**Kick-off: miniature two-jaw parallel air gripper**

Our catalogue customers are schools, labs and small shops with bench robots and small assembly rigs. They need a gripper for small parts that bolts on, takes shop air and survives inexperienced hands. We plan 1,000 a year.

**Performance at 6.9 bar**
- 6.3 mm total jaw stroke, in 0.1 s.
- 36 N total grip, on the outside or the inside of a part, with fingers up to 38 mm long.
- Holds a 0.18 kg part by friction alone (coefficient 0.1, safety factor 2).
- Withstands 89 N pulling on the two jaws together, straight away from the mounting face.
- No side play that can be felt in the jaws; repeats within 0.05 mm.

Grip may be lost when the air fails.

**Size and mass**
- At most 30 mm along the jaw travel, 30 mm from mounting face to finger face and 18 mm thick, without fingers or fittings.
- At most 40 g.

**Interfaces**
- Host: two M3 threads on one diagonal of a 20 x 11 mm rectangle and two 3 H7 dowel holes on the other, each 5 mm deep.
- Air: M3 fittings on one broad face, or a manifold through two M2 holes in the mounting face, 13.4 mm apart and 3.5 mm off centre.
- Fingers: a key 5.69 mm wide on each jaw, with an M2 thread 2.5 mm and a 2 H7 dowel hole 7.5 mm from the centre, jaws shut.

**Environment and life**
- -35 to 80 °C, dry filtered air.
- One million cycles before new seals, which a technician can fit with hand tools.

**Cost**
Works cost under 150 euros, so that we can list it near 400. Processes and suppliers are open.

---

## What 36 N on a 38 mm finger means

Each jaw grips with 18 N. The finger tip stands 38 mm above the finger face, which is 4.9 mm above the guide line, so the guide takes 18 x 42.9 = 772 N mm per jaw. That moment decides the guide. The 89 N pull is only 44.5 N per jaw.

The payload follows from the grip: 36 N x 0.1 / 2 = 1.8 N, or 0.18 kg.

## Getting one piston to move two jaws

| Layout | At the brief's limits | Verdict |
|---|---|---|
| Two cross pistons, tied by a pinion | Each needs a bore of at least 6.2 mm. Side by side with three 1.5 mm walls they fill 16.9 of 18 mm | Barely fits, and two bores, two racks and a pinion cost more |
| One piston, two bell cranks | Tips swing in arcs, so both ends need slots, plus two pivots | More pieces and wear points for the same force |
| One piston, wedge with slanted pins at 30° to the bore | Needs 2.3 mm more stroke in the cylinder and again above it | Takes over 30 mm of height |
| The same, pins at 45° | Jaw and piston travel alike | Chosen |

The pins spread toward the jaws, so pushing the piston shuts them. The spread also lets each jaw slide down over its pin at assembly.

At a greased friction of 0.08, a 45° pin passes on tan(45° - 4.6°) = 85% of the thrust. I allow 5 N for seal and roller drag, an estimate still to be tested. Opening is the weaker direction because the stem takes area from the piston: (36 / 0.85 + 5) / 0.69 = 69 mm², plus 9.5 mm² for a 3.47 mm stem. That is a 10 mm bore.

| Direction | Piston force | At the jaws | Needed |
|---|---|---|---|
| Shutting | 54 N | (54 - 5) x 0.85 = just over 41 N | 36 N |
| Opening | 47 N | (47 - 5) x 0.85 = about 36 N | 36 N |

## Pins that slide but don't bind

The pins are hardened 2 x 10 mm dowels, pressed 2.8 mm into the wedge. With the jaws open, 2.1 mm of each is still in its jaw. If one jaw meets the part first, its pin takes about 70 N at up to 7.2 mm from the wedge: 504 N mm / 0.785 mm³ = 640 MPa. A pin of 60 HRC yields above 1,500 MPa, but its fatigue at the wedge's mouth must still be worked out.

The jaw's hole is 2.1 mm, so that small errors of angle between wedge and guide don't jam the pin. This play costs 0.1 / sin 45° = 0.14 mm of piston travel at each reversal. The loosest pin takes 0.12 / sin 45° = 0.17 mm, and the tolerances of ring and lengths 0.1 more. A stroke of 3.25 mm would drive a jaw only 3.11 mm and miss the 6.3 mm total by 0.1, so the piston's stroke is 3.45 mm: a jaw is driven 3.31 mm, and 3.18 at the worst.

## A guide that doesn't stick

| Guide | Result |
|---|---|
| Plain slot | Even bearing only at the ends of an 11.5 mm jaw, the longest that fits, each face takes 67 N. At friction 0.1, that eats 13 of the 18 N |
| Rollers with a fixed fit | A preload of 40 N is only 0.001 mm of squeeze, so every body, way and jaw would need matching. That breaks the cost aim |
| Rollers, preload set by a screw | Only the two jaws are matched, and one adjustment takes up the rest. Chosen |

Each jaw has a V track in both flanks. Opposite each stands a hardened way, a 3.5 mm rod with two flanks, shared by both jaws. Between them run 24 rollers of 1.5 x 2 mm, six in each of four cages.

Under the full finger moment, the end rollers sit 4.8 mm apart on flanks that give 0.61 of their force along the bore. Two carry each end: 772 / (2 x 0.61 x 4.8) = 132 N each. The drive pin's upward push of 18 / 0.85 = 21 N, off the rollers' centre, raises this to about 150 N. Over 1.8 mm of contact that is about 2,000 MPa, against some 4,000 MPa that dents bearing steel. The jaws have stopped on the part by the time this load builds up.

## Closing the walls on the rollers

A slit 2.6 mm deep in each broad face leaves a 2.4 mm hinge under each channel wall. An M1.6 screw crosses the channel above the guide line and draws the walls together. It carries about 500 N: 220 N bends the walls. The other 280 N, acting 9.6 mm above the slit, presses the rollers 7.0 mm above it with 384 N, or 384 / (12 x 0.79) = 40 N each. Full grip on the longest finger adds 65 N; class 10.9 proofs at 830 x 1.27 = 1,050 N. The shut jaws have a half-round relief to pass the screw.

Each way's round back lies in a round seat and turns there as the wall leans, so the rollers keep bearing along their length.

## Cylinder and air paths in one block

The cost aim rules out a liner and a stem bush. The piston runs in the hard-anodised bore, and the stem in a 3.5 mm hole, 1.2 mm long, in the bore's floor. The cap sits behind a retaining ring, which needs no screws in the crowded mounting face.

Each M3 port meets a 1.6 mm drilling from its M2 manifold hole. Crescents 0.5 mm high, cut from inside the bore, open one drilling to each end of the cylinder, clear of the piston seal's path. A stroke moves 78.5 x 3.45 = 271 mm³ of air. Hoses go on the M3 fittings; with a manifold, the M2 plugs come out and the M3 ports need plugs, which aren't supplied. There are no cables.

## Pieces and processes at 1,000 a year

At this volume the metal pieces are cut from bar. A cast body would still need its bore, seats and holes machined. Only the cage, at 4,000 a year, earns a mould.

| Piece | Material | Process and what it asks |
|---|---|---|
| Body | 7075-T6 | Milled; bored in one holding; seats broached end to end; hard anodised |
| Jaw, 2 | 16MnCr5 | Milled with grinding stock, case-hardened, ground as a pair |
| Wedge | 42CrMo4, pre-hardened | Turned, stem ground, then milled; no later quench to move the pin holes |
| Piston | Phosphor bronze | Turned |
| Cap | 6061-T6 | Turned, anodised |
| Way, 2 | 100Cr6 | Rod with milled flanks, hardened, ground |
| Roller cage, 4 | PA6 | Injection moulded in a two-plate tool |
| Preload screw | 42CrMo4 | Turned, slotted, hardened |

Aluminium is settled by mass: the body's 6.8 cm³ weighs 19 g, and would weigh 53 g in steel.

Bought: rollers, drive pins, retaining ring, four M2 stop screws, piston screw, two plugs and four nitrile O-rings.

## Assembly and service

1. The stem seal goes into the body, then the wedge with its pins, from the channel.
2. Piston, piston screw, cap, ring and plugs follow from the mounting face.
3. The jaws slide down their pins and are held shut in a fixture. The ways go in from one end, the filled cages from both.
4. Four stop screws trap ways and cages.
5. The preload screw is turned until side play goes, then 20° more.

Cap and piston seals come out through the mounting face with ring pliers and a screwdriver. The stem seal needs the jaws and wedge out, then the jaw fixture, and the preload set again.

## Check against the brief

Two things named below aren't in the model yet: the hand clamp for changing the stem seal, and the seals' low-temperature grade.

| Target | Verdict |
|---|---|
| 6.3 mm stroke | Met by calculation: at the worst 2 x 3.18 = 6.36 mm driven |
| 0.1 s a stroke | To be tested; needs 35 mm/s |
| 36 N grip | Shutting met by calculation, 41 N. Opening comes to about 36 N, with no margin: to be tested, and the bore must grow if it falls short |
| 38 mm fingers | Met as a standing load, 2,000 of 4,000 MPa |
| 0.18 kg part | Met when gripped from outside; from inside it rests on the opening test |
| 89 N pull | Met: 44.5 / (6 x 0.61) = 12 N a roller, plus 44.5 x 4.5 / (2 x 0.61 x 4.8) = 34 N on the end ones if pulled at the shut jaws' finger screws. On top of the grip's 150 N that makes 2,300 of 4,000 MPa |
| No side play, 0.05 mm repeat | To be tested |
| 30 x 30 x 18 mm | Met: 27.1 over the stop screws' heads, 25.9 high, 16 thick |
| 40 g | Met: 34 g |
| Host, air and finger interfaces | Met as drawn: host holes on 20 x 11 mm, 5 mm deep; M2 air holes 13.4 mm apart, 3.5 mm off centre; 5.69 mm keys with holes at 2.5 and 7.5 mm |
| -35 to 80 °C | Common nitrile is good to about -30 °C, so a low-temperature grade must be specified. To be tested: that grade when cold, and preload when hot, as aluminium grows more than steel |
| One million cycles | To be tested |
| Inexperienced hands | Not shown: knocks on long fingers and overtightened M2 finger screws must be tried |
| Seals by hand tools | Met for the cap and piston seals; missed for the stem seal, which takes a full strip and the jaw fixture. A hand clamp that does the fixture's work must be sold with the seals, at some cost to the kit, and be tried by a technician before release. Still to be worked out is how it holds both shut jaws by their keying faces, at their right height, and leaves the channel's ends free for ways and cages; the rest of the strip needs only drivers, pliers and a pick |
| 150 euros | Not costed; quotes are needed before release. The bushless cylinder, screw-set preload and bar-cut pieces serve it |

Weak spots still open:
- The short stem bearing takes a side load when one jaw touches first, and its wear is unproven. Load and friction there must be worked out, and the bearing lengthened if they are too high.
- At full grip on the longest finger, the moment changes each end roller's load by about 70 N, more than the 40 N preload. The unloaded rollers lift and the jaw tilts slightly. What that does to the 0.05 mm repeat at the finger tips has to be calculated; if it's too much, the rollers must stand further apart.

design.py (build123d, millimetres) builds the pieces and their assembly, and ends with product, the parts list, where each made piece names the folder of its shop programs. Its other words: bodies: what moves as one, the first standing still; joins: how the copies of a body hold; joints: a tree, each at 0 in the pose drawn; flexible: thin and springy; stops: copies that meet at the end of a range; loops: pins that close a linkage; couples: gears, screws, belts and cables; order: each copy with the way it comes from, and how far; show: about six seconds of the product at work; stands: false if it is held, hung or bolted down; mounted: what a wall, door or bench holds; along: threaded on before the wire is fixed; planet: wheels on a carrier; yearly: how many are made in a year; spec: the ratings, loads, sizes and flows of such a product; drives: what moves each axis; tools: tool points with their payload; tolerances: datums, sizes and fits that matter, by piece.

FILE: design.py
"""Miniature two-jaw parallel air gripper: bore 10, stroke 6.3, 36 N at 6.9 bar.

The pieces are drawn with z along the bore from the mounting face, x along the jaws' travel, and the ports toward -y.
"""
from math import cos, degrees, radians, sin, tan

from build123d import *


# Threads: major diameter, pitch
M1_6, M2, M3 = (1.6, 0.35), (2, 0.4), (3, 0.5)
DRILL_POINT = 118
MOUTH = 0.1  # countersink at tapped and reamed holes
BREAK, EDGE, LEAD_IN = 0.1, 0.2, 0.3  # chamfers
RAMP, SEAL_LEAD = tan(radians(30)), 0.4  # slope and length of the lead-ins that a seal passes
TAP_LEAD, BOTTOMING_LEAD = 3, 1.5  # pitches that a tap goes beyond the full thread; the ports take a bottoming tap

# Travel
JAW_STROKE = 3.15  # of each jaw
STROKE = JAW_STROKE + 0.3  # of the piston, which first takes up the drive pins' play, at most 0.17, and has 0.1 for tolerances
OPENING = 2.45
PRESSURE = 6.9  # bar
PULL, PUSH = 47, 54  # N: the piston on its rod side, and on its full face
GRIP = 36  # N, both jaws together; with MoS2 grease on the pins (friction 0.08) and 5 N of seal and roller drag they shut with 41 and open with 36
AXIAL_LOAD = 89  # N, on both jaws together
FINGER_L = 38  # the longest finger

# Body
WIDTH, THICK, HEIGHT = 26.9, 16, 25
CORNER, RIM = 0.65, 0.15  # chamfers: along the body, and round its two ends
CHANNEL_W, CHANNEL_Z = 6, 13.5
SLIT_Z, SLIT_W, SLIT_DEEP = 13.7, 0.6, 2.6  # the walls hinge here under the preload screw

# Mounting face: 2 x M3 and 2 x 3 H7 for ISO 8734 dowels, on 20 x 11
MOUNT_X, MOUNT_Y = 10, 5.5
MOUNT_THREAD, DOWEL_D, DOWEL_DEEP = 5.1 + TAP_LEAD * M3[1], 3, 5
MOUNT_DRILL, DOWEL_PILOT, DOWEL_DRILL = MOUNT_THREAD + 2 * M3[1], 2.8, 5.6
MOUNT_HOLES = [(MOUNT_X, -MOUNT_Y), (-MOUNT_X, MOUNT_Y)]
DOWEL_HOLES = [(-MOUNT_X, -MOUNT_Y), (MOUNT_X, MOUNT_Y)]

# Air: M3 x 0.5 ports for fittings, and plugged M2 ports for a manifold; -x shuts the jaws, +x opens them
PORT_X, PORT_Z = 5.25, 9.9
PORT_STUD = 3  # the length of an M3 fitting's thread under its sealing face
PORT_THREAD = PORT_STUD + BOTTOMING_LEAD * M3[1]
PORT_DRILL = PORT_THREAD + 1.5 * M3[1]
AUX_X, AUX_Y = 6.7, -3.5
AUX_THREAD, AUX_DRILL = 3, 10.9  # the drilling runs on into the M3 port
PLUG_SUNK = 0.4
CRESCENT_D, CRESCENT_W, CRESCENT_OFF, CRESCENT_LIFT = 8, 0.5, 3.3, 0.05  # opens a drilling to its end of the bore

# Seals: nitrile O-rings, squeezed 14% where they slide and 20% where they rest
CORD, GLAND_W = 1, 1.2
GLAND_SLIDING, GLAND_RESTING = 0.86, 0.8
PISTON_RING, STEM_RING, CAP_RING = 8, 3.3, 9.5  # bores
SCREW_CORD, SCREW_GLAND_D, SCREW_GLAND_DEEP = 0.5, 3.2, 0.4  # under the piston screw's head, between the two chambers

# Retaining ring: inch series 5000-45, and its groove
RECESS_D = 11.5
RING_Z, RING_GROOVE_D, RING_GROOVE_W = 0.6, 12.1, 0.74
RING_T, RING_BORE, RING_OFF = 0.64, 10, 0.3
EYE_X, EYE_Y, EYE_D, EYE_HOLE = 2.25, -4.05, 2.3, 1.2

# Cap: the air holds it out against the ring
CAP_D, CAP_T = RECESS_D - 0.06, 2
CAP_ROOT_D = RECESS_D - 2 * GLAND_RESTING
CAP_FLOAT = 0.15  # it is pushed in so far while the ring is fitted
BOSS_D, BOSS_H = 5.9, 1.1
CAP_ROOM_D, CAP_ROOM_DEEP = 4.5, 2  # takes the piston screw's head
CAP_Z = RING_Z + RING_T
SHOULDER_Z = CAP_Z + CAP_T + CAP_FLOAT

# Cylinder and piston; the body's sizes hold after hard anodising
BORE = 10
BORE_LEAD = CRESCENT_W / 2 + EDGE  # runs on past the crescent, whose edge would shave the piston's seal
PISTON_D, PISTON_T = BORE - 0.04, 2.5
PISTON_ROOT_D = BORE - 2 * GLAND_SLIDING
HUB_D, HUB_H = 6.5, 0.1  # stops that leave the air a way behind the piston
SOCKET_DEEP, SCREW_CLEAR = 1.3, 2.2
FLOOR_Z = CAP_Z + CAP_T + PISTON_T + STROKE

# The cylinder's floor: a lip that only keeps the seal in, its groove, and then the stem's bearing
STEM_HOLE, STEM_BEARING = 3.5, 1.2
STEM_D, STEM_ROOT = STEM_HOLE - 0.03, 0.2
LIP_D, LIP_T = 3.8, 0.35
STEM_GLAND_D, STEM_GLAND_Z = STEM_D + 2 * GLAND_SLIDING, FLOOR_Z + LIP_T + GLAND_W / 2
FLOOR_T = LIP_T + GLAND_W + STEM_BEARING
POCKET_Z = FLOOR_Z + FLOOR_T
POCKET_L, POCKET_W, POCKET_R = 9.8, 5.7, 1.6

# Wedge and drive pins; pin sizes run along the pins from where their axes cross
PIN_D, PIN_L, PIN_ANGLE, PIN_LEAD = 2, 10, 45, 0.35
PIN_FOOT, PIN_FACE = 0.95, 3.75
PIN_GAP, PIN_END = 0.2, 0.3  # when shut: wedge to jaw, and a pin's tip to the end of its hole, which keeps the pin from creeping out
WEDGE_HOLE, JAW_HOLE = PIN_FACE - PIN_FOOT, PIN_FOOT + PIN_L + PIN_END - PIN_FACE - PIN_GAP
# The wedge is cut from bar that is already hardened and tempered (yield 900 MPa), since a quench would spoil its press fits
# The pins are pressed in with retaining compound, to a gauge that also proves each tip within 0.02 of its place
PIN_PRESS = 0.01
PIN_PLAY = 0.1  # in the jaw: takes up 0.75 degrees, or 0.045 to either side, between the wedge and the guide
PIN_PILOT, REAM_SHORT = 1.7, 0.55  # drilled ahead of a fit
HEAD_GAP = 0.15  # when open, over the pocket's floor
STEM_L = SOCKET_DEEP + STROKE + FLOOR_T + HEAD_GAP
STEM_THREAD, STEM_DRILL = 3.8, 4.5
HEAD_D, HEAD_T, HEAD_H = 9, 5.2, 4.2
CROSS_H = 0.2  # the pins' axes cross this far above the head's underside
CROSS_SHUT_Z = FLOOR_Z - SOCKET_DEEP + STEM_L + CROSS_H

# Dual-V guide
GUIDE_Z = 21
VEE = 105
FLANK = 90 - VEE / 2
SLOPE = tan(radians(FLANK))
SEAT_W, SEAT_R = 7.6, 1.75  # each way's round back lies in the root of its seat, and turns there to suit the rollers as the wall leans
SEAT_APEX = CHANNEL_W / 2 + SEAT_W / 2 * SLOPE
SEAT_Y = SEAT_APEX - SEAT_R / cos(radians(FLANK))
SEAT_EASE = 0.02  # behind each way as cut: the cages slide in, and the preload screw then takes it up

# Jaws: keying width 5.69, one M2 and one 2 H7 hole each for a finger
JAW_W, JAW_TOP = 5.69, 25.9
JAW_FOOT = CHANNEL_Z + 0.3
JAW_INNER, JAW_OUTER = 0.1, 10  # when shut
JAW_L = JAW_OUTER - JAW_INNER
TRACK_W, WEB = 5.4, 3.2  # behind the lead-in at the outer end; a gripper's two jaws are ground together, alike within 0.002
TRACK_APEX = JAW_W / 2 - TRACK_W / 2 * SLOPE
FINGER_SCREW_X, FINGER_FULL = 2.5 - JAW_INNER, 2
FINGER_THREAD = FINGER_FULL + TAP_LEAD * M2[1]
FINGER_DRILL = FINGER_THREAD + 1.5 * M2[1]
FINGER_DOWEL_X, FINGER_DOWEL_D, FINGER_DOWEL_DEEP = 7.5 - JAW_INNER, 2, 1.5
RELIEF_D = 2  # the shut jaws pass round the preload screw

# Rollers and ways: the rated grip on the longest finger presses the end rollers with 2050 MPa, half of what dents them
ROLLER_D, ROLLER_L = 1.5, 2
ROLLERS, ROLLER_PITCH, ROLLER_AT = 3, 2.4, 1.25  # a flank, all on the open jaw's track; the last from the way's ridge
TRACK_GAP = ROLLER_D - 0.001  # under the preload of 40 N a roller
RIDGE_Y = TRACK_APEX + TRACK_GAP / cos(radians(FLANK))
WAY_D, WAY_L, WAY_Y = 2 * SEAT_R, 25.1, SEAT_Y - SEAT_EASE
WAY_RIDGE, WAY_FRONT = WAY_Y - RIDGE_Y, 0.9  # from the rod's axis: where its flanks would meet, and the flat there

# Cages: the rollers snap in between lips; the stop screws bear on the roller block, which is alike from both ends
CAGE_L, CAGE_T = 7.6, 1
CAGE_LEG_INNER, CAGE_LEG_OUTER = 2.65, 2.9  # from the way's ridge; the tip runs beside the seat's flank
CAGE_SPINE, CAGE_SPINE_T = 0.05, 0.85  # the first from the way's ridge
CAGE_INNER, CAGE_OUTER = (TRACK_GAP - CAGE_T) / 2, (TRACK_GAP + CAGE_T) / 2
WINDOW_D, WINDOW_L, WINDOW_R = ROLLER_D + 0.08, ROLLER_L + 0.1, 0.2
WINDOW_LIPS = ROLLER_D - 0.09
CAGE_OPEN_X = WAY_L / 2 - CAGE_L / 2
TONGUE_W, TONGUE_GAP = 1.2, 0.3  # when shut, the tongues of two cages face each other, so that neither creeps inward
TONGUE_L = CAGE_OPEN_X - STROKE / 2 - CAGE_L / 2 - TONGUE_GAP / 2

# Stop screws: their heads trap the ways and the cages
STOP_Y, STOP_Z = 5.5, 18.1
STOP_HEAD_D, STOP_HEAD_H, STOP_L = 4.2, 0.9, 4
STOP_SEAT_D, STOP_SEAT_DEEP, STOP_SEAT_GAP = 4.7, 0.8, 2.8
STOP_THREAD, STOP_DRILL = 5.6, 6.4
TORX_D, TORX_DEEP = 1.75, 0.8  # T6

# Preload screw, class 10.9: it crosses the channel and draws the walls onto the rollers
# It is turned until the jaws have no side play, and then 20 degrees more (about 0.16 N m)
# It then carries 500 N, 220 to bend the walls and 280 for the rollers; the rated grip on the longest finger adds 65 N, and it proofs at 1050 N
PRELOAD_Z = 23.6
NOTCH_W, NOTCH_DEEP = 3.3, 1.6
PRELOAD_CLEAR = 1.8
PRELOAD_L, PRELOAD_THREAD = 14, 4.6
PRELOAD_HEAD_D, PRELOAD_HEAD_H, PRELOAD_DOME = 2.7, 1.3, 0.35
SLOT_W, SLOT_DEEP, SLOT_TURN = 0.6, 0.65, 7

# Piston screw ISO 7045 M2 x 4, tightened to 0.2 N m
SCREW_L, SCREW_HEAD_D, SCREW_HEAD_H, SCREW_RIM = 4, 4, 1.6, 0.9
CROSS_RECESS_L, CROSS_RECESS_W, CROSS_RECESS_DEEP = 1.9, 0.45, 1

# Port plugs ISO 4026 M2 x 2
PLUG_L, PLUG_KEY, PLUG_KEY_DEEP = 2, 0.9, 0.8

UP = (Align.CENTER, Align.CENTER, Align.MIN)
DOWN = (Align.CENTER, Align.CENTER, Align.MAX)
SIDES = (1, -1)


def tap_drill(thread):
    return round(thread[0] - thread[1], 2)


def point_length(d):
    return d / 2 / tan(radians(DRILL_POINT / 2))


def hole(d, deep, pilot=None, drilled=None, mouth=MOUTH, point=True):
    """The room of a hole that runs down from z = 0: d to deep, then its pilot to drilled, with the drill's point or flat."""
    outline = [(0, 0), (d / 2 + mouth, 0), (d / 2, -mouth), (d / 2, -deep)]
    outline += [(pilot / 2, -deep), (pilot / 2, -drilled), (0, -drilled - point * point_length(pilot))] if pilot else [(0, -deep)]
    return Solid.revolve(Face(Wire.make_polygon([(r, 0, z) for r, z in outline])), 360, Axis.Z)


def tapped(thread, deep, drilled):
    return hole(thread[0], deep, tap_drill(thread), drilled)


def gland(middle):
    """Where an O-ring groove about middle starts and ends."""
    return middle - GLAND_W / 2, middle + GLAND_W / 2


def bore_outline():
    """Radius and height of all that is turned inside the body."""
    recess, groove, bore, lip, stem = RECESS_D / 2, RING_GROOVE_D / 2, BORE / 2, LIP_D / 2, STEM_HOLE / 2
    low, high = gland(STEM_GLAND_Z)
    behind = RING_Z + RING_GROOVE_W
    return [(recess + SEAL_LEAD * RAMP, 0), (recess, SEAL_LEAD), (recess, RING_Z), (groove, RING_Z), (groove, behind),
            (recess + SEAL_LEAD * RAMP, behind), (recess, behind + SEAL_LEAD), (recess, SHOULDER_Z), (bore + BORE_LEAD * RAMP, SHOULDER_Z),
            (bore, SHOULDER_Z + BORE_LEAD), (bore, FLOOR_Z), (lip + RIM, FLOOR_Z), (lip, FLOOR_Z + RIM), (lip, low), (STEM_GLAND_D / 2, low),
            (STEM_GLAND_D / 2, high), (stem, high), (stem, POCKET_Z - BREAK), (stem + BREAK, POCKET_Z)]


def crescents():
    """Centre and lower face of the cuts at the cap end and at the rod end."""
    return [(*tuple(Vector(side * AUX_X, AUX_Y).normalized() * CRESCENT_OFF)[:2], z) for side, z in ((-1, SHOULDER_Z - CRESCENT_W / 2), (1, FLOOR_Z - CRESCENT_W - CRESCENT_LIFT))]


def on_flank(along, off):
    """(y, z) from a way's ridge, for a point along its upper flank and off it toward the jaw."""
    a = radians(FLANK)
    return along * sin(a) - off * cos(a), along * cos(a) + off * sin(a)


def pin_plane(cross, along, side=1):
    """Square to a drive pin, so far along it from the point where the pins' axes cross."""
    way = Vector(side * sin(radians(PIN_ANGLE)), 0, cos(radians(PIN_ANGLE)))
    return Plane(Vector(cross) + way * along, x_dir=(0, 1, 0), z_dir=way)


JAW_CROSS = (-JAW_INNER, 0, CROSS_SHUT_Z - GUIDE_Z)
WEDGE_CROSS = (0, 0, CROSS_H)


def make_body():
    with BuildPart() as body:
        with BuildSketch() as outline:
            Rectangle(WIDTH, THICK)
            chamfer(outline.vertices(), CORNER)
        extrude(amount=HEIGHT)
        chamfer(body.edges().filter_by(Plane.XY), RIM)
        # jaw channel with a V seat in each wall, and the slits
        with BuildSketch(Plane.YZ) as seats:
            Polygon((-CHANNEL_W / 2, GUIDE_Z - SEAT_W / 2), (CHANNEL_W / 2, GUIDE_Z - SEAT_W / 2), (SEAT_APEX, GUIDE_Z),
                    (CHANNEL_W / 2, GUIDE_Z + SEAT_W / 2), (-CHANNEL_W / 2, GUIDE_Z + SEAT_W / 2), (-SEAT_APEX, GUIDE_Z), align=None)
            fillet(seats.vertices().filter_by(lambda v: abs(v.X) > CHANNEL_W / 2 + 1), SEAT_R)
            with Locations((0, CHANNEL_Z)):
                Rectangle(CHANNEL_W, HEIGHT, align=(Align.CENTER, Align.MIN))
            with Locations([(side * THICK / 2, SLIT_Z) for side in SIDES]):
                Rectangle(2 * SLIT_DEEP, SLIT_W, align=(Align.CENTER, Align.MIN))
        extrude(amount=WIDTH, both=True, mode=Mode.SUBTRACT)
        # pocket for the wedge's head
        with BuildSketch(Plane.XY.offset(POCKET_Z)):
            RectangleRounded(POCKET_L, POCKET_W, POCKET_R)
        extrude(amount=CHANNEL_Z - POCKET_Z, mode=Mode.SUBTRACT)
        # cylinder
        with BuildSketch(Plane.XZ):
            Polygon((0, 0), *bore_outline(), (0, POCKET_Z), align=None)
        revolve(axis=Axis.Z, mode=Mode.SUBTRACT)
        with Locations(crescents()):
            Cylinder(CRESCENT_D / 2, CRESCENT_W, align=UP, mode=Mode.SUBTRACT)
        # mounting face
        with Locations([Location((x, y, 0), (180, 0, 0)) for x, y in MOUNT_HOLES]):
            add(tapped(M3, MOUNT_THREAD, MOUNT_DRILL), mode=Mode.SUBTRACT)
        with Locations([Location((x, y, 0), (180, 0, 0)) for x, y in DOWEL_HOLES]):
            add(hole(DOWEL_D, DOWEL_DEEP, DOWEL_PILOT, DOWEL_DRILL), mode=Mode.SUBTRACT)
        with Locations([Location((side * AUX_X, AUX_Y, 0), (180, 0, 0)) for side in SIDES]):
            add(tapped(M2, AUX_THREAD, AUX_DRILL), mode=Mode.SUBTRACT)
        # port face
        port_face = Plane.XZ.offset(THICK / 2)
        with Locations([port_face * Pos(side * PORT_X, PORT_Z) for side in SIDES]):
            add(tapped(M3, PORT_THREAD, PORT_DRILL), mode=Mode.SUBTRACT)
        with BuildSketch(port_face):
            SlotCenterPoint((0, HEIGHT), (0, PRELOAD_Z), NOTCH_W)
        extrude(amount=-NOTCH_DEEP, mode=Mode.SUBTRACT)
        with Locations(port_face * Pos(0, PRELOAD_Z)):
            Cylinder(PRELOAD_CLEAR / 2, THICK / 2, align=DOWN, mode=Mode.SUBTRACT)
        with Locations(Location((0, THICK / 2, PRELOAD_Z), (-90, 0, 0))):
            add(hole(M1_6[0], THICK / 2), mode=Mode.SUBTRACT)
        # narrow sides: the stop screws' seats are open to the channel and to the broad faces
        for end in SIDES:
            side_face = Plane((end * WIDTH / 2, 0, STOP_Z), x_dir=(0, 1, 0), z_dir=(end, 0, 0))
            with BuildSketch(side_face):
                with Locations([(side * STOP_Y, 0) for side in SIDES]):
                    Circle(STOP_SEAT_D / 2)
                Rectangle(THICK, STOP_SEAT_GAP)
            extrude(amount=-STOP_SEAT_DEEP, mode=Mode.SUBTRACT)
            with Locations([side_face * Pos(side * STOP_Y, 0, -STOP_SEAT_DEEP) for side in SIDES]):
                add(tapped(M2, STOP_THREAD - STOP_SEAT_DEEP, STOP_DRILL - STOP_SEAT_DEEP), mode=Mode.SUBTRACT)
    return body.part


def jaw_outline(stock=0):
    """(y, z) of one side of the jaw's section from foot to top; stock lies on the faces that are ground."""
    side, top, foot = JAW_W / 2 + stock, JAW_TOP - GUIDE_Z + stock, JAW_FOOT - GUIDE_Z
    apex = TRACK_APEX + stock / cos(radians(FLANK))
    web, edge = WEB / 2 + stock, EDGE + 2 * stock
    rim, floor = (side - apex) / SLOPE, (web - apex) / SLOPE
    return [(side - EDGE - stock, foot), (side, foot + EDGE + stock), (side, -rim), (web, -floor), (web, floor), (side, rim),
            (side, top - edge), (side - edge, top)]


def make_jaw():
    """Origin: on the guide line, at the inner end."""
    with BuildPart() as jaw:
        with BuildSketch(Plane.YZ):
            Polygon(*jaw_outline(), *[(-y, z) for y, z in reversed(jaw_outline())], align=None)
        extrude(amount=JAW_L)
        # lead-in for the rollers at the outer end of each track
        end = jaw.faces().sort_by(Axis.X)[-1]
        chamfer(end.edges().filter_by(lambda e: abs(e.center().Z) < TRACK_W / 2), LEAD_IN * RAMP, LEAD_IN, reference=end)
        # slanted face that clears the wedge, and the drive pin's hole
        split(bisect_by=pin_plane(JAW_CROSS, PIN_FACE + PIN_GAP), keep=Keep.TOP)
        with Locations(pin_plane(JAW_CROSS, PIN_FACE + PIN_GAP) * Rot(180, 0, 0)):
            add(hole(PIN_D + PIN_PLAY, JAW_HOLE, mouth=LEAD_IN), mode=Mode.SUBTRACT)
        with Locations(Location((-JAW_INNER, 0, PRELOAD_Z - GUIDE_Z), (90, 0, 0))):
            Cylinder(RELIEF_D / 2, 2 * JAW_W, mode=Mode.SUBTRACT)
        # finger holes; the dowel's pilot breaks into the pin's hole and vents it
        with Locations((FINGER_SCREW_X, 0, JAW_TOP - GUIDE_Z)):
            add(tapped(M2, FINGER_THREAD, FINGER_DRILL), mode=Mode.SUBTRACT)
        with Locations((FINGER_DOWEL_X, 0, JAW_TOP - GUIDE_Z)):
            add(hole(FINGER_DOWEL_D, FINGER_DOWEL_DEEP, PIN_PILOT, FINGER_DOWEL_DEEP + REAM_SHORT, point=False), mode=Mode.SUBTRACT)
    return jaw.part


def make_wedge():
    """Origin: under the head, on the stem's axis."""
    with BuildPart() as wedge:
        with BuildSketch(Plane.XZ) as outline:
            Polygon((0, -STEM_L), (STEM_D / 2 - SEAL_LEAD * RAMP, -STEM_L), (STEM_D / 2, SEAL_LEAD - STEM_L), (STEM_D / 2, 0),
                    (HEAD_D / 2, 0), (HEAD_D / 2, HEAD_H), (0, HEAD_H), align=None)
            fillet(outline.vertices().sort_by_distance((STEM_D / 2, 0, 0))[0], STEM_ROOT)
        revolve(axis=Axis.Z)
        Box(2 * HEAD_D, HEAD_T, 4 * STEM_L, mode=Mode.INTERSECT)
        for side in SIDES:
            split(bisect_by=pin_plane(WEDGE_CROSS, PIN_FACE, side), keep=Keep.BOTTOM)
            with Locations(pin_plane(WEDGE_CROSS, PIN_FACE, side)):
                add(hole(PIN_D - PIN_PRESS, WEDGE_HOLE, PIN_PILOT, WEDGE_HOLE + REAM_SHORT), mode=Mode.SUBTRACT)
        with Locations(Location((0, 0, -STEM_L), (180, 0, 0))):
            add(tapped(M2, STEM_THREAD, STEM_DRILL), mode=Mode.SUBTRACT)
    return wedge.part


def make_piston():
    """Origin: on the hub that faces the cap."""
    rim, hub, root, socket = PISTON_D / 2, HUB_D / 2, PISTON_ROOT_D / 2, STEM_HOLE / 2
    near, far = HUB_H, PISTON_T - HUB_H
    low, high = gland(PISTON_T / 2)
    with BuildPart() as piston:
        with BuildSketch(Plane.XZ):
            Polygon((SCREW_CLEAR / 2, SCREW_GLAND_DEEP), (SCREW_GLAND_D / 2, SCREW_GLAND_DEEP), (SCREW_GLAND_D / 2, 0),
                    (hub, 0), (hub + HUB_H, near), (rim - BREAK, near), (rim, near + BREAK), (rim, low), (root, low),
                    (root, high), (rim, high), (rim, far - BREAK), (rim - BREAK, far), (hub + HUB_H, far), (hub, PISTON_T),
                    (socket + BREAK, PISTON_T), (socket, PISTON_T - BREAK), (socket, PISTON_T - SOCKET_DEEP),
                    (SCREW_CLEAR / 2, PISTON_T - SOCKET_DEEP), align=None)
        revolve(axis=Axis.Z)
    return piston.part


def make_cap():
    """Origin: on the face that the ring holds."""
    rim, root = CAP_D / 2, CAP_ROOT_D / 2
    low, high = gland(CAP_T / 2)
    with BuildPart() as cap:
        with BuildSketch(Plane.XZ):
            Polygon((0, -BOSS_H), (BOSS_D / 2, -BOSS_H), (BOSS_D / 2, 0), (rim, 0), (rim, low), (root, low), (root, high), (rim, high),
                    (rim, CAP_T - EDGE), (rim - EDGE, CAP_T), (CAP_ROOM_D / 2, CAP_T), (CAP_ROOM_D / 2, CAP_T - CAP_ROOM_DEEP),
                    (0, CAP_T - CAP_ROOM_DEEP), align=None)
        revolve(axis=Axis.Z)
    return cap.part


def make_way():
    """A round rod along x, with two flanks for the rollers; its ridge points to -y."""
    with BuildPart() as way:
        Cylinder(WAY_D / 2, WAY_L, rotation=(0, 90, 0))
        chamfer(way.edges().filter_by(GeomType.CIRCLE), EDGE)
        with BuildSketch(Plane.YZ):
            front, back = (WAY_RIDGE - WAY_FRONT) / SLOPE, (WAY_RIDGE + WAY_D) / SLOPE
            Polygon((-WAY_FRONT, front), (-WAY_FRONT, -front), (WAY_D, -back), (WAY_D, back), align=None)
        extrude(amount=WAY_L, both=True, mode=Mode.INTERSECT)
    return way.part


def roller_places():
    """In a cage: each roller's middle, with z along its axis."""
    y, z = on_flank(ROLLER_AT, TRACK_GAP / 2)
    return [Location(((k - (ROLLERS - 1) / 2) * ROLLER_PITCH, y, side * z), (-side * FLANK, 0, 0)) for side in SIDES for k in range(ROLLERS)]


def make_cage():
    """Origin: on the ridge of the way that it straddles. Its tongue, at -x, goes in first; put in the other way round, it sticks out of the body."""
    spine = lambda y, off: (y, (y + off / cos(radians(FLANK))) / SLOPE)
    leg = [spine(-CAGE_SPINE, CAGE_INNER), on_flank(CAGE_LEG_INNER, CAGE_INNER), on_flank(CAGE_LEG_OUTER, CAGE_OUTER), spine(-CAGE_SPINE - CAGE_SPINE_T, CAGE_OUTER)]
    with BuildPart() as pocket:
        Cylinder(WINDOW_D / 2, WINDOW_L)
        fillet(pocket.edges().filter_by(GeomType.CIRCLE), WINDOW_R)
    with BuildPart() as cage:
        with BuildSketch(Plane.YZ) as section:
            Polygon(*leg, *[(y, -z) for y, z in reversed(leg)], align=None)
            fillet(section.vertices().sort_by_distance((0, 0, 0))[:2], CAGE_T / 2)
        extrude(amount=CAGE_L / 2, both=True)
        with BuildSketch(Plane.YZ.offset(-CAGE_L / 2)):
            with Locations((-CAGE_SPINE - CAGE_SPINE_T / 2, 0)):
                Rectangle(CAGE_SPINE_T, TONGUE_W)
        extrude(amount=-TONGUE_L)
        fillet(cage.edges().filter_by(Axis.Y).filter_by_position(Axis.X, -CAGE_L / 2 - BREAK, BREAK - CAGE_L / 2), WINDOW_R)
        # a slot between the lips, and the round pocket behind them
        with BuildSketch(*[Plane(place * Rot(90, 0, 0)) for place in roller_places()]):
            RectangleRounded(WINDOW_LIPS, WINDOW_L, WINDOW_R)
        extrude(amount=ROLLER_D / 2, both=True, mode=Mode.SUBTRACT)
        with Locations(roller_places()):
            add(pocket.part, mode=Mode.SUBTRACT)
    return cage.part


def make_preload_screw():
    """Origin: under the head."""
    r, head, rim = M1_6[0] / 2, PRELOAD_HEAD_D / 2, PRELOAD_HEAD_H - PRELOAD_DOME
    with BuildPart() as screw:
        with BuildSketch(Plane.XZ):
            with BuildLine():
                Polyline((0, PRELOAD_HEAD_H), (0, -PRELOAD_L), (r - EDGE, -PRELOAD_L), (r, EDGE - PRELOAD_L), (r, 0), (head, 0), (head, rim))
                TangentArc((0, PRELOAD_HEAD_H), (head, rim), tangent=(1, 0))
            make_face()
        revolve(axis=Axis.Z)
        with Locations((0, 0, PRELOAD_HEAD_H)):
            Box(SLOT_W, 2 * PRELOAD_HEAD_D, 2 * SLOT_DEEP, mode=Mode.SUBTRACT)
    return screw.part


def make_retaining_ring():
    with BuildPart() as ring:
        with BuildSketch() as flat:
            Circle(RING_GROOVE_D / 2)
            with Locations((0, -RING_OFF)):
                Circle(RING_BORE / 2, mode=Mode.SUBTRACT)
            Rectangle(2 * EYE_X, RING_GROOVE_D, align=(Align.CENTER, Align.MAX), mode=Mode.SUBTRACT)
            with Locations([(side * EYE_X, EYE_Y) for side in SIDES]):
                Circle(EYE_D / 2)
                Rectangle(EYE_D, EYE_D, align=(Align.CENTER, Align.MAX))
                Circle(EYE_HOLE / 2, mode=Mode.SUBTRACT)
            Circle(RING_GROOVE_D / 2, mode=Mode.INTERSECT)
            fillet([flat.vertices().sort_by_distance((side * (EYE_X + EYE_D / 2), EYE_Y, 0))[0] for side in SIDES], LEAD_IN)
        extrude(amount=RING_T)
    return ring.part


def make_stop_screw():
    with BuildPart() as screw:
        Cylinder(STOP_HEAD_D / 2, STOP_HEAD_H, align=UP)
        fillet(screw.edges().group_by(Axis.Z)[-1], STOP_HEAD_H / 4)
        Cylinder(M2[0] / 2, STOP_L, align=DOWN)
        chamfer(screw.edges().group_by(Axis.Z)[0], M2[1] / 2)
        with BuildSketch(Plane.XY.offset(STOP_HEAD_H)):
            Circle(TORX_D / 2)
            with PolarLocations(0.55 * TORX_D, 6):
                Circle(0.19 * TORX_D, mode=Mode.SUBTRACT)
        extrude(amount=-TORX_DEEP, mode=Mode.SUBTRACT)
    return screw.part


def make_piston_screw():
    with BuildPart() as screw:
        Cylinder(SCREW_HEAD_D / 2, SCREW_HEAD_H, align=UP)
        fillet(screw.edges().group_by(Axis.Z)[-1], SCREW_RIM)
        Cylinder(M2[0] / 2, SCREW_L, align=DOWN)
        chamfer(screw.edges().group_by(Axis.Z)[0], M2[1] / 2)
        with BuildSketch(Plane.XY.offset(SCREW_HEAD_H)):
            Rectangle(CROSS_RECESS_L, CROSS_RECESS_W)
            Rectangle(CROSS_RECESS_W, CROSS_RECESS_L)
        extrude(amount=-CROSS_RECESS_DEEP, mode=Mode.SUBTRACT)
    return screw.part


def make_port_plug():
    with BuildPart() as plug:
        Cylinder(M2[0] / 2, PLUG_L, align=DOWN)
        chamfer(plug.edges().group_by(Axis.Z)[0], M2[1] / 2)
        with BuildSketch():
            RegularPolygon(PLUG_KEY / 2, 6, major_radius=False)
        extrude(amount=-PLUG_KEY_DEEP, mode=Mode.SUBTRACT)
    return plug.part


def make_drive_pin():
    with BuildPart() as pin:
        Cylinder(PIN_D / 2, PIN_L, align=UP)
        fillet(pin.edges().group_by(Axis.Z)[-1], 0.08 * PIN_D)
        chamfer(pin.edges().group_by(Axis.Z)[0], PIN_LEAD, PIN_LEAD * tan(radians(15)), reference=pin.faces().filter_by(GeomType.CYLINDER)[0])
    return pin.part


def make_roller():
    with BuildPart() as roller:
        Cylinder(ROLLER_D / 2, ROLLER_L)
        chamfer(roller.edges().filter_by(GeomType.CIRCLE), BREAK)
    return roller.part


def make_o_ring(bore, cord=CORD):
    with BuildPart() as ring:
        Torus((bore + cord) / 2, cord / 2)
    return ring.part

LYING = Location((0, 0, THICK / 2), (-90, 0, 0))
PISTON_Z = FLOOR_Z - PISTON_T - OPENING
WEDGE_Z = PISTON_Z + PISTON_T - SOCKET_DEEP + STEM_L
CAGE_X = CAGE_OPEN_X - (STROKE - OPENING) / 2
HALF_TURN = {1: Rot(0, 0, 0), -1: Rot(0, 0, 180)}
CAGE_CORNERS = [(end, side) for end in SIDES for side in SIDES]
CAGE_PLACES = [LYING * Plane((end * CAGE_X, side * RIDGE_Y, GUIDE_Z), x_dir=(end, 0, 0), z_dir=(0, 0, end * side)).location for end, side in CAGE_CORNERS]

if __name__ == "__main__":
    jaw, way, cage, roller = make_jaw(), make_way(), make_cage(), make_roller()
    pin, stop_screw, plug = make_drive_pin(), make_stop_screw(), make_port_plug()
    assembly = Compound(children=[
        LYING * make_body(),  # Body-1
        LYING * Pos(0, 0, STEM_GLAND_Z) * make_o_ring(STEM_RING),  # Stem seal-1
        LYING * Pos(0, 0, WEDGE_Z) * make_wedge(),  # Wedge-1
        *[LYING * Pos(0, 0, WEDGE_Z) * pin_plane(WEDGE_CROSS, PIN_FOOT, side).location * pin for side in SIDES],  # Drive pin
        LYING * Pos(0, 0, PISTON_Z) * make_piston(),  # Piston-1
        LYING * Pos(0, 0, PISTON_Z + PISTON_T / 2) * make_o_ring(PISTON_RING),  # Piston seal-1
        LYING * Pos(0, 0, PISTON_Z + SCREW_GLAND_DEEP / 2) * make_o_ring(M2[0], SCREW_CORD),  # Screw seal-1
        LYING * Pos(0, 0, PISTON_Z) * Rot(180, 0, 0) * make_piston_screw(),  # Piston screw, thread lock-1
        LYING * Pos(0, 0, CAP_Z) * make_cap(),  # Cap-1
        LYING * Pos(0, 0, CAP_Z + CAP_T / 2) * make_o_ring(CAP_RING),  # Cap seal-1
        LYING * Pos(0, 0, RING_Z) * make_retaining_ring(),  # Retaining ring-1
        *[LYING * Pos(side * AUX_X, AUX_Y, PLUG_SUNK) * Rot(180, 0, 0) * plug for side in SIDES],  # Port plug, thread sealant
        *[LYING * HALF_TURN[end] * Pos(JAW_INNER + OPENING, 0, GUIDE_Z) * jaw for end in SIDES],  # Jaw
        *[LYING * HALF_TURN[side] * Pos(0, WAY_Y, GUIDE_Z) * way for side in SIDES],  # Way
        *[place * cage for place in CAGE_PLACES],  # Roller cage
        *[place * seat * roller for place in CAGE_PLACES for seat in roller_places()],  # Roller
        *[LYING * Pos(end * (WIDTH / 2 - STOP_SEAT_DEEP), side * STOP_Y, STOP_Z) * Rot(0, end * 90, 0) * stop_screw for end in SIDES for side in SIDES],  # Stop screw
        LYING * Pos(0, NOTCH_DEEP - THICK / 2, PRELOAD_Z) * Rot(90, 0, SLOT_TURN) * make_preload_screw(),  # Preload screw, thread lock-1
    ])


def lying(x, y, z):
    """A point of the gripper in the room."""
    return [x, z, THICK / 2 - y]


def thread(size, male, start, end):
    return {"male": male, "d": size[0], "pitch": size[1], "from": start, "to": end}


def rollers_of(cage):
    return [f"Roller-{2 * ROLLERS * (cage - 1) + k + 1}" for k in range(2 * ROLLERS)]


def roller_set(number, end, side):
    """Steps that snap the rollers into a cage, and push it in from its end of the channel."""
    rows = [{"put": rollers_of(number)[row * ROLLERS:(row + 1) * ROLLERS], "from": [0, end * side * flank * sin(radians(FLANK)), side * cos(radians(FLANK))], "travel": 4}
            for row, flank in enumerate(SIDES)]
    return [{"group": f"roller set {number}", "steps": [{"put": [f"Roller cage-{number}"]}, *rows]}, {"put": [f"@roller set {number}"], "from": [end, 0, 0], "travel": 15}]


PRELOAD, PISTON_SCREW = "Preload screw, thread lock-1", "Piston screw, thread lock-1"
AXIS, JAW, WAY = {1: "jaw A", -1: "jaw B"}, {1: "Jaw-1", -1: "Jaw-2"}, {1: "Way-1", -1: "Way-2"}
CAGES = [(number, end, side) for number, (end, side) in enumerate(CAGE_CORNERS, 1)]
SLANT = {end: [end * sin(radians(PIN_ANGLE)), cos(radians(PIN_ANGLE)), 0] for end in SIDES}
JAW_X = JAW_INNER + OPENING + JAW_L / 2
SHUT, OPEN = -OPENING, STROKE - OPENING
ANODISED = "#34333a anodised aluminium"
WAY_TRACK, JAW_TRACK = on_flank(ROLLER_AT, 0), on_flank(ROLLER_AT, TRACK_GAP)
JAW_TRACKS = [[JAW_L - 2, side * (RIDGE_Y + JAW_TRACK[0]), flank * JAW_TRACK[1]] for side in SIDES for flank in SIDES]

product = {
    "name": "Miniature parallel pneumatic gripper",
    "yearly": 1000,
    "pieces": {
        "Body": {"folder": "body", "material": "aluminium 7075-T6", "finish": ANODISED,
                 "threads": [thread(M1_6, False, [0, THICK / 2, PRELOAD_Z], [0, SEAT_APEX - (PRELOAD_Z - GUIDE_Z) * SLOPE, PRELOAD_Z])]},
        "Jaw": {"folder": "jaw", "material": "case-hardening steel 16MnCr5", "finish": "#cfcbbb nickel"},
        "Wedge": {"folder": "wedge", "material": "alloy steel 42CrMo4", "finish": "ground steel"},
        "Piston": {"folder": "piston", "material": "phosphor bronze", "finish": "bronze"},
        "Cap": {"folder": "cap", "material": "aluminium 6061-T6", "finish": ANODISED},
        "Way": {"folder": "way", "material": "bearing steel 100Cr6", "finish": "ground steel"},
        "Roller cage": {"folder": "roller_cage", "material": "PA6", "finish": "dark grey plastic"},
        "Preload screw, thread lock": {"folder": "preload_screw", "material": "alloy steel 42CrMo4", "finish": "nickel",
                                       "threads": [thread(M1_6, True, [0, 0, PRELOAD_THREAD - PRELOAD_L], [0, 0, -PRELOAD_L])]},
        "Roller": {"bought": "cylindrical bearing roller 1.5 x 2, crowned, grade G2", "material": "hardened bearing steel, 62 HRC", "finish": "ground steel", "grams": 0.027},
        "Drive pin": {"bought": "hardened dowel pin 2 m6 x 10, steel, ISO 8734", "material": "hardened steel, 60 HRC", "finish": "ground steel", "grams": 0.25},
        "Retaining ring": {"bought": "internal retaining ring 5000-45, bore 11.5, groove 12.1 x 0.74", "material": "stainless spring steel", "finish": "stainless steel",
                           "grams": 0.16, "flexible": True},
        "Stop screw": {"bought": "low head hexalobular screw M2 x 4, T6, stainless, with locking patch", "material": "stainless steel", "finish": "stainless steel",
                       "grams": 0.19, "threads": [thread(M2, True, [0, 0, 0], [0, 0, -STOP_L])]},
        "Piston screw, thread lock": {"bought": "ISO7045 M2x4", "finish": "zinc steel"},
        "Port plug, thread sealant": {"bought": "ISO4026 M2x2", "finish": "blackened steel"},
        "Piston seal": {"bought": "ORING 8x1", "material": "rubber NBR", "finish": "black rubber"},
        "Stem seal": {"bought": "ORING 3.3x1", "material": "rubber NBR", "finish": "black rubber"},
        "Screw seal": {"bought": "ORING 2x0.5", "material": "rubber NBR", "finish": "black rubber"},
        "Cap seal": {"bought": "ORING 9.5x1", "material": "rubber NBR", "finish": "black rubber"},
    },
    "bodies": {
        "housing": ["Body-1"],
        "piston": ["Piston-1", "Piston seal-1", "Screw seal-1", PISTON_SCREW, "Wedge-1", "Drive pin-1", "Drive pin-2"],
        **{AXIS[end]: [JAW[end]] for end in SIDES},
        **{f"cage {k}": [f"Roller cage-{k}"] for k, _, _ in CAGES},
        **{name.lower(): [name] for k, _, _ in CAGES for name in rollers_of(k)},
    },
    "joins": [
        ["Drive pin-1", "Wedge-1", "press"], ["Drive pin-2", "Wedge-1", "press"],
        *[[WAY[side], "Body-1", "clamp"] for side in SIDES],  # the preload screw draws the slit walls shut on them, across the rollers
        ["Retaining ring-1", "Body-1", "snap"],  # it is drawn together with pliers and springs into its groove
    ],
    "joints": [
        {"name": "piston", "type": "slide", "on": "housing", "moves": "piston", "at": lying(0, 0, PISTON_Z + PISTON_T / 2), "axis": [0, -1, 0], "range": [SHUT, OPEN]},
        *[{"name": AXIS[end], "type": "slide", "on": "housing", "moves": AXIS[end], "at": lying(end * JAW_X, 0, GUIDE_Z), "axis": [end, 0, 0], "range": [SHUT, OPEN]} for end in SIDES],
        # cages and rollers have no guides or axles of their own: they float between jaw and way
        *[{"name": f"cage {k}", "type": "slide", "on": "housing", "moves": f"cage {k}", "at": list(place.position), "axis": [end, 0, 0], "range": [SHUT / 2, OPEN / 2]}
          for (k, end, _), place in zip(CAGES, CAGE_PLACES)],
        *[{"name": name.lower(), "type": "hinge", "on": f"cage {k}", "moves": name.lower(), "at": list((place * seat).position), "axis": list((place * seat).z_axis.direction)}
          for k, place in enumerate(CAGE_PLACES, 1) for name, seat in zip(rollers_of(k), roller_places())],
    ],
    "stops": [{"joint": "piston", "at": SHUT, "between": ["Piston-1", "Body-1"]}, {"joint": "piston", "at": OPEN, "between": ["Piston-1", "Cap-1"]}],
    # each pin slides in a round hole of its jaw, not in a slot
    "loops": [{"between": [AXIS[end], "piston"], "type": "slot", "along": SLANT[end], "axis": [0, 0, 1],
               "at": lying(*pin_plane((0, 0, WEDGE_Z + CROSS_H), PIN_FOOT + PIN_L - PIN_D / 2, end).origin)} for end in SIDES],
    # the rollers roll between jaw and way, and take their cage along at half the jaw's speed; there is no planet gear
    "couples": [
        *[{"follows": f"cage {k}", "drive": AXIS[end], "ratio": 0.5, "friction": True, "planet": True, "between": [rollers_of(k)[1], JAW[end]]} for k, end, _ in CAGES],
        *[{"follows": name.lower(), "drive": AXIS[end], "ratio": degrees(1 / ROLLER_D), "friction": True, "planet": True, "between": [name, WAY[side]]}
          for k, end, side in CAGES for name in rollers_of(k)],
    ],
    # Air only, from an outside four-way valve: there are no cables, boards or sensors
    # A cylinder has no peak: "rated" is its force as it opens the jaws and "peak" as it shuts them
    "drives": [{"joint": "piston", "by": ["Body-1", "Piston-1"], "rated": PULL, "peak": PUSH, "speed": 35}],
    "tools": [{"on": "Jaw-1", "at": lying(JAW_X, 0, JAW_TOP), "payload_kg": 0.18}],  # both jaws hold it, by a friction of 0.1 with a margin of 2; the fingers are the user's
    # seals and rollers go in greased, the pins with MoS2 grease; a fixture holds the shut jaws by their keying faces while the cages go in
    "order": [
        {"put": ["Body-1"]},
        {"put": ["Stem seal-1"], "from": [0, -1, 0], "travel": 14},
        {"group": "wedge", "steps": [{"put": ["Wedge-1"]}, *[{"put": [f"Drive pin-{k}"], "from": SLANT[end], "travel": 6} for k, end in enumerate(SIDES, 1)]]},
        {"put": ["@wedge"], "from": [0, 1, 0], "travel": 22},
        {"group": "piston", "steps": [{"put": ["Piston-1"]}, *[{"put": [seal], "from": [0, -1, 0], "travel": 5} for seal in ("Piston seal-1", "Screw seal-1")]]},
        {"put": ["@piston"], "from": [0, -1, 0], "travel": 10},
        {"put": [PISTON_SCREW], "from": [0, -1, 0], "travel": 12},
        {"group": "cap", "steps": [{"put": ["Cap-1"]}, {"put": ["Cap seal-1"], "from": [0, 1, 0], "travel": 5}]},
        {"put": ["@cap"], "from": [0, -1, 0], "travel": 8},
        {"put": ["Retaining ring-1"], "from": [0, -1, 0], "travel": 5},
        {"put": ["Port plug, thread sealant-1", "Port plug, thread sealant-2"], "from": [0, -1, 0], "travel": 5},
        *[{"put": [JAW[end]], "from": SLANT[end], "travel": 18} for end in SIDES],
        {"put": ["Way-1", "Way-2"], "from": [1, 0, 0], "travel": 28},
        *[step for cage in CAGES for step in roller_set(*cage)],
        {"put": ["Stop screw-1", "Stop screw-2"], "from": [1, 0, 0], "travel": 8},
        {"put": ["Stop screw-3", "Stop screw-4"], "from": [-1, 0, 0], "travel": 8},
        {"put": [PRELOAD], "from": [0, 0, 1], "travel": 18},
    ],
    "show": [{"move": {"piston": at}, "seconds": seconds}
             for at, seconds in ((OPEN, 0.5), (SHUT, 1.4), (SHUT, 0.6), (OPEN, 1.4), (SHUT, 0.4), (OPEN, 0.4), (SHUT, 0.4), (0, 0.9))],
    "stands": False,
    "mounted": ["Body-1"],
    "tolerances": {
        "Body": {"general": "ISO 2768-mK", "datums": [[0, THICK / 2 - 1, 0], [0, BORE / 2, FLOOR_Z - 2], [0, THICK / 2, PORT_Z]],
                 "features": [{"at": [0, BORE / 2, FLOOR_Z - 2], "size": "H7", "ra": 0.4},
                              {"at": [0, STEM_HOLE / 2, POCKET_Z - STEM_BEARING / 2], "size": "H7", "position": 0.02, "ra": 0.4},
                              {"at": [0, STEM_GLAND_D / 2, STEM_GLAND_Z], "size": "H9", "ra": 0.8},
                              {"at": [0, RECESS_D / 2, CAP_Z + CAP_T / 2], "size": "H8", "ra": 0.8},
                              {"at": [0, RING_GROOVE_D / 2, RING_Z + RING_T / 2], "size": "H10"},
                              *[{"at": [x, y, DOWEL_DEEP / 2], "d": DOWEL_D, "size": "H7", "position": 0.03} for x, y in DOWEL_HOLES],
                              *[{"at": at, "place": 0.03} for at in ([0, (RECESS_D + RING_GROOVE_D) / 4, RING_Z], [0, (BORE + RECESS_D) / 4 + EDGE, SHOULDER_Z], [0, BORE / 3, FLOOR_Z])],
                              *[{"at": [0, (LIP_D + STEM_GLAND_D) / 4, z], "place": 0.03} for z in gland(STEM_GLAND_Z)],
                              {"at": [HEAD_D / 3, 0, POCKET_Z], "place": 0.03},
                              # the two seats are sized in one pass, and their roots lie within 0.01 of their distance
                              *[{"at": [WIDTH / 4, side * (SEAT_Y + SEAT_R), GUIDE_Z], "position": 0.03} for side in SIDES],
                              *[{"at": [end * (WIDTH / 2 - STOP_SEAT_DEEP), STOP_Y, STOP_Z + STOP_HEAD_D / 3], "place": 0.05} for end in SIDES],
                              {"at": [0, THICK / 2 - 1, PRELOAD_Z], "d": M1_6[0], "position": 0.1}]},
        "Piston": {"general": "ISO 2768-fH",
                   "features": [*[{"at": [PISTON_D / 2, 0, z], "size": "h7", "ra": 0.8} for z in (HUB_H + LEAD_IN, PISTON_T - HUB_H - LEAD_IN)],
                                {"at": [PISTON_ROOT_D / 2, 0, PISTON_T / 2], "size": "h9", "ra": 0.8},
                                {"at": [STEM_HOLE / 2, 0, PISTON_T - SOCKET_DEEP / 2], "size": "H8", "position": 0.02},
                                *[{"at": at, "place": 0.02} for at in ([(SCREW_CLEAR + SCREW_GLAND_D) / 4, 0, SCREW_GLAND_DEEP],
                                                                       [(SCREW_CLEAR + STEM_HOLE) / 4, 0, PISTON_T - SOCKET_DEEP], [HUB_D / 2 - 1, 0, PISTON_T])]]},
        "Cap": {"general": "ISO 2768-fH",
                "features": [*[{"at": [CAP_D / 2, 0, z], "size": "h8"} for z in (BREAK, CAP_T - LEAD_IN)],
                             {"at": [CAP_ROOT_D / 2, 0, CAP_T / 2], "size": "h9", "ra": 0.8}, {"at": [BORE / 3, 0, CAP_T], "place": 0.02}]},
        "Way": {"general": "ISO 2768-fH", "datums": [[0, WAY_D / 2, 0]],
                "features": [{"at": [0, WAY_D / 2, 0], "size": "h5"},
                             *[{"at": [0, WAY_TRACK[0] - WAY_RIDGE, side * WAY_TRACK[1]], "place": 0.004, "ra": 0.2} for side in SIDES]]},
        "Jaw": {"general": "ISO 2768-fH", "datums": [JAW_TRACKS[0], JAW_TRACKS[1], [JAW_L, 0, JAW_TOP - GUIDE_Z - 1]],
                "features": [{"at": [FINGER_DOWEL_X, 0, JAW_TOP - GUIDE_Z - 1], "d": FINGER_DOWEL_D, "size": "H7", "position": 0.03},
                             {"at": list(pin_plane(JAW_CROSS, PIN_L - PIN_D).origin), "d": PIN_D + PIN_PLAY, "size": "H9", "position": 0.03},
                             *[{"at": at, "place": 0.004, "ra": 0.2} for at in JAW_TRACKS],
                             *[{"at": [JAW_L - 1, side * JAW_W / 2, JAW_TOP - GUIDE_Z - 1], "place": 0.015} for side in SIDES]]},
        "Wedge": {"general": "ISO 2768-fH", "datums": [[STEM_D / 2, 0, -STEM_L / 2], [STEM_D / 2 - SEAL_LEAD, 0, -STEM_L]],
                  "features": [{"at": [STEM_D / 2, 0, -STEM_L / 2], "size": "h6", "ra": 0.2}, {"at": [HEAD_D / 3, 0, 0], "place": 0.03},
                               *[{"at": list(pin_plane(WEDGE_CROSS, PIN_FACE - 1, side).origin), "d": PIN_D - PIN_PRESS, "size": "H7", "position": 0.02} for side in SIDES]]},
    },
    "spec": {
        "size": [WIDTH, JAW_TOP, THICK], "grams": 34, "celsius": [-35, 80],
        "mates": [["Body-1", "M3"], ["Body-1", "M2"], ["Jaw-1", "M2"], ["Jaw-2", "M2"]],
        "work": [{"drive": "piston", "by": "fluid", "out": AXIS[end], "travel": JAW_STROKE, "newtons": GRIP / 2, "rated": PULL} for end in SIDES],
        "loads": [{"in": "Body-1", "bar": PRESSURE}, *[{"on": JAW[end], "newtons": AXIAL_LOAD / 2, "way": [0, 1, 0], "at": lying(end * JAW_X, 0, JAW_TOP)} for end in SIDES],
                  *[{"on": JAW[end], "newtons": GRIP / 2, "way": [end, 0, 0], "at": lying(end * JAW_X, 0, JAW_TOP + FINGER_L)} for end in SIDES]],
        "flows": [{"of": "air", "bar": PRESSURE, "in": lying(side * PORT_X, 1 - THICK / 2, PORT_Z), "out": lying(side * (HUB_D + BORE) / 4, 0, z), "bore": 0.4}
                  for side, z in ((-1, (CAP_Z + CAP_T + PISTON_Z) / 2), (1, FLOOR_Z - 1))],
    },
}
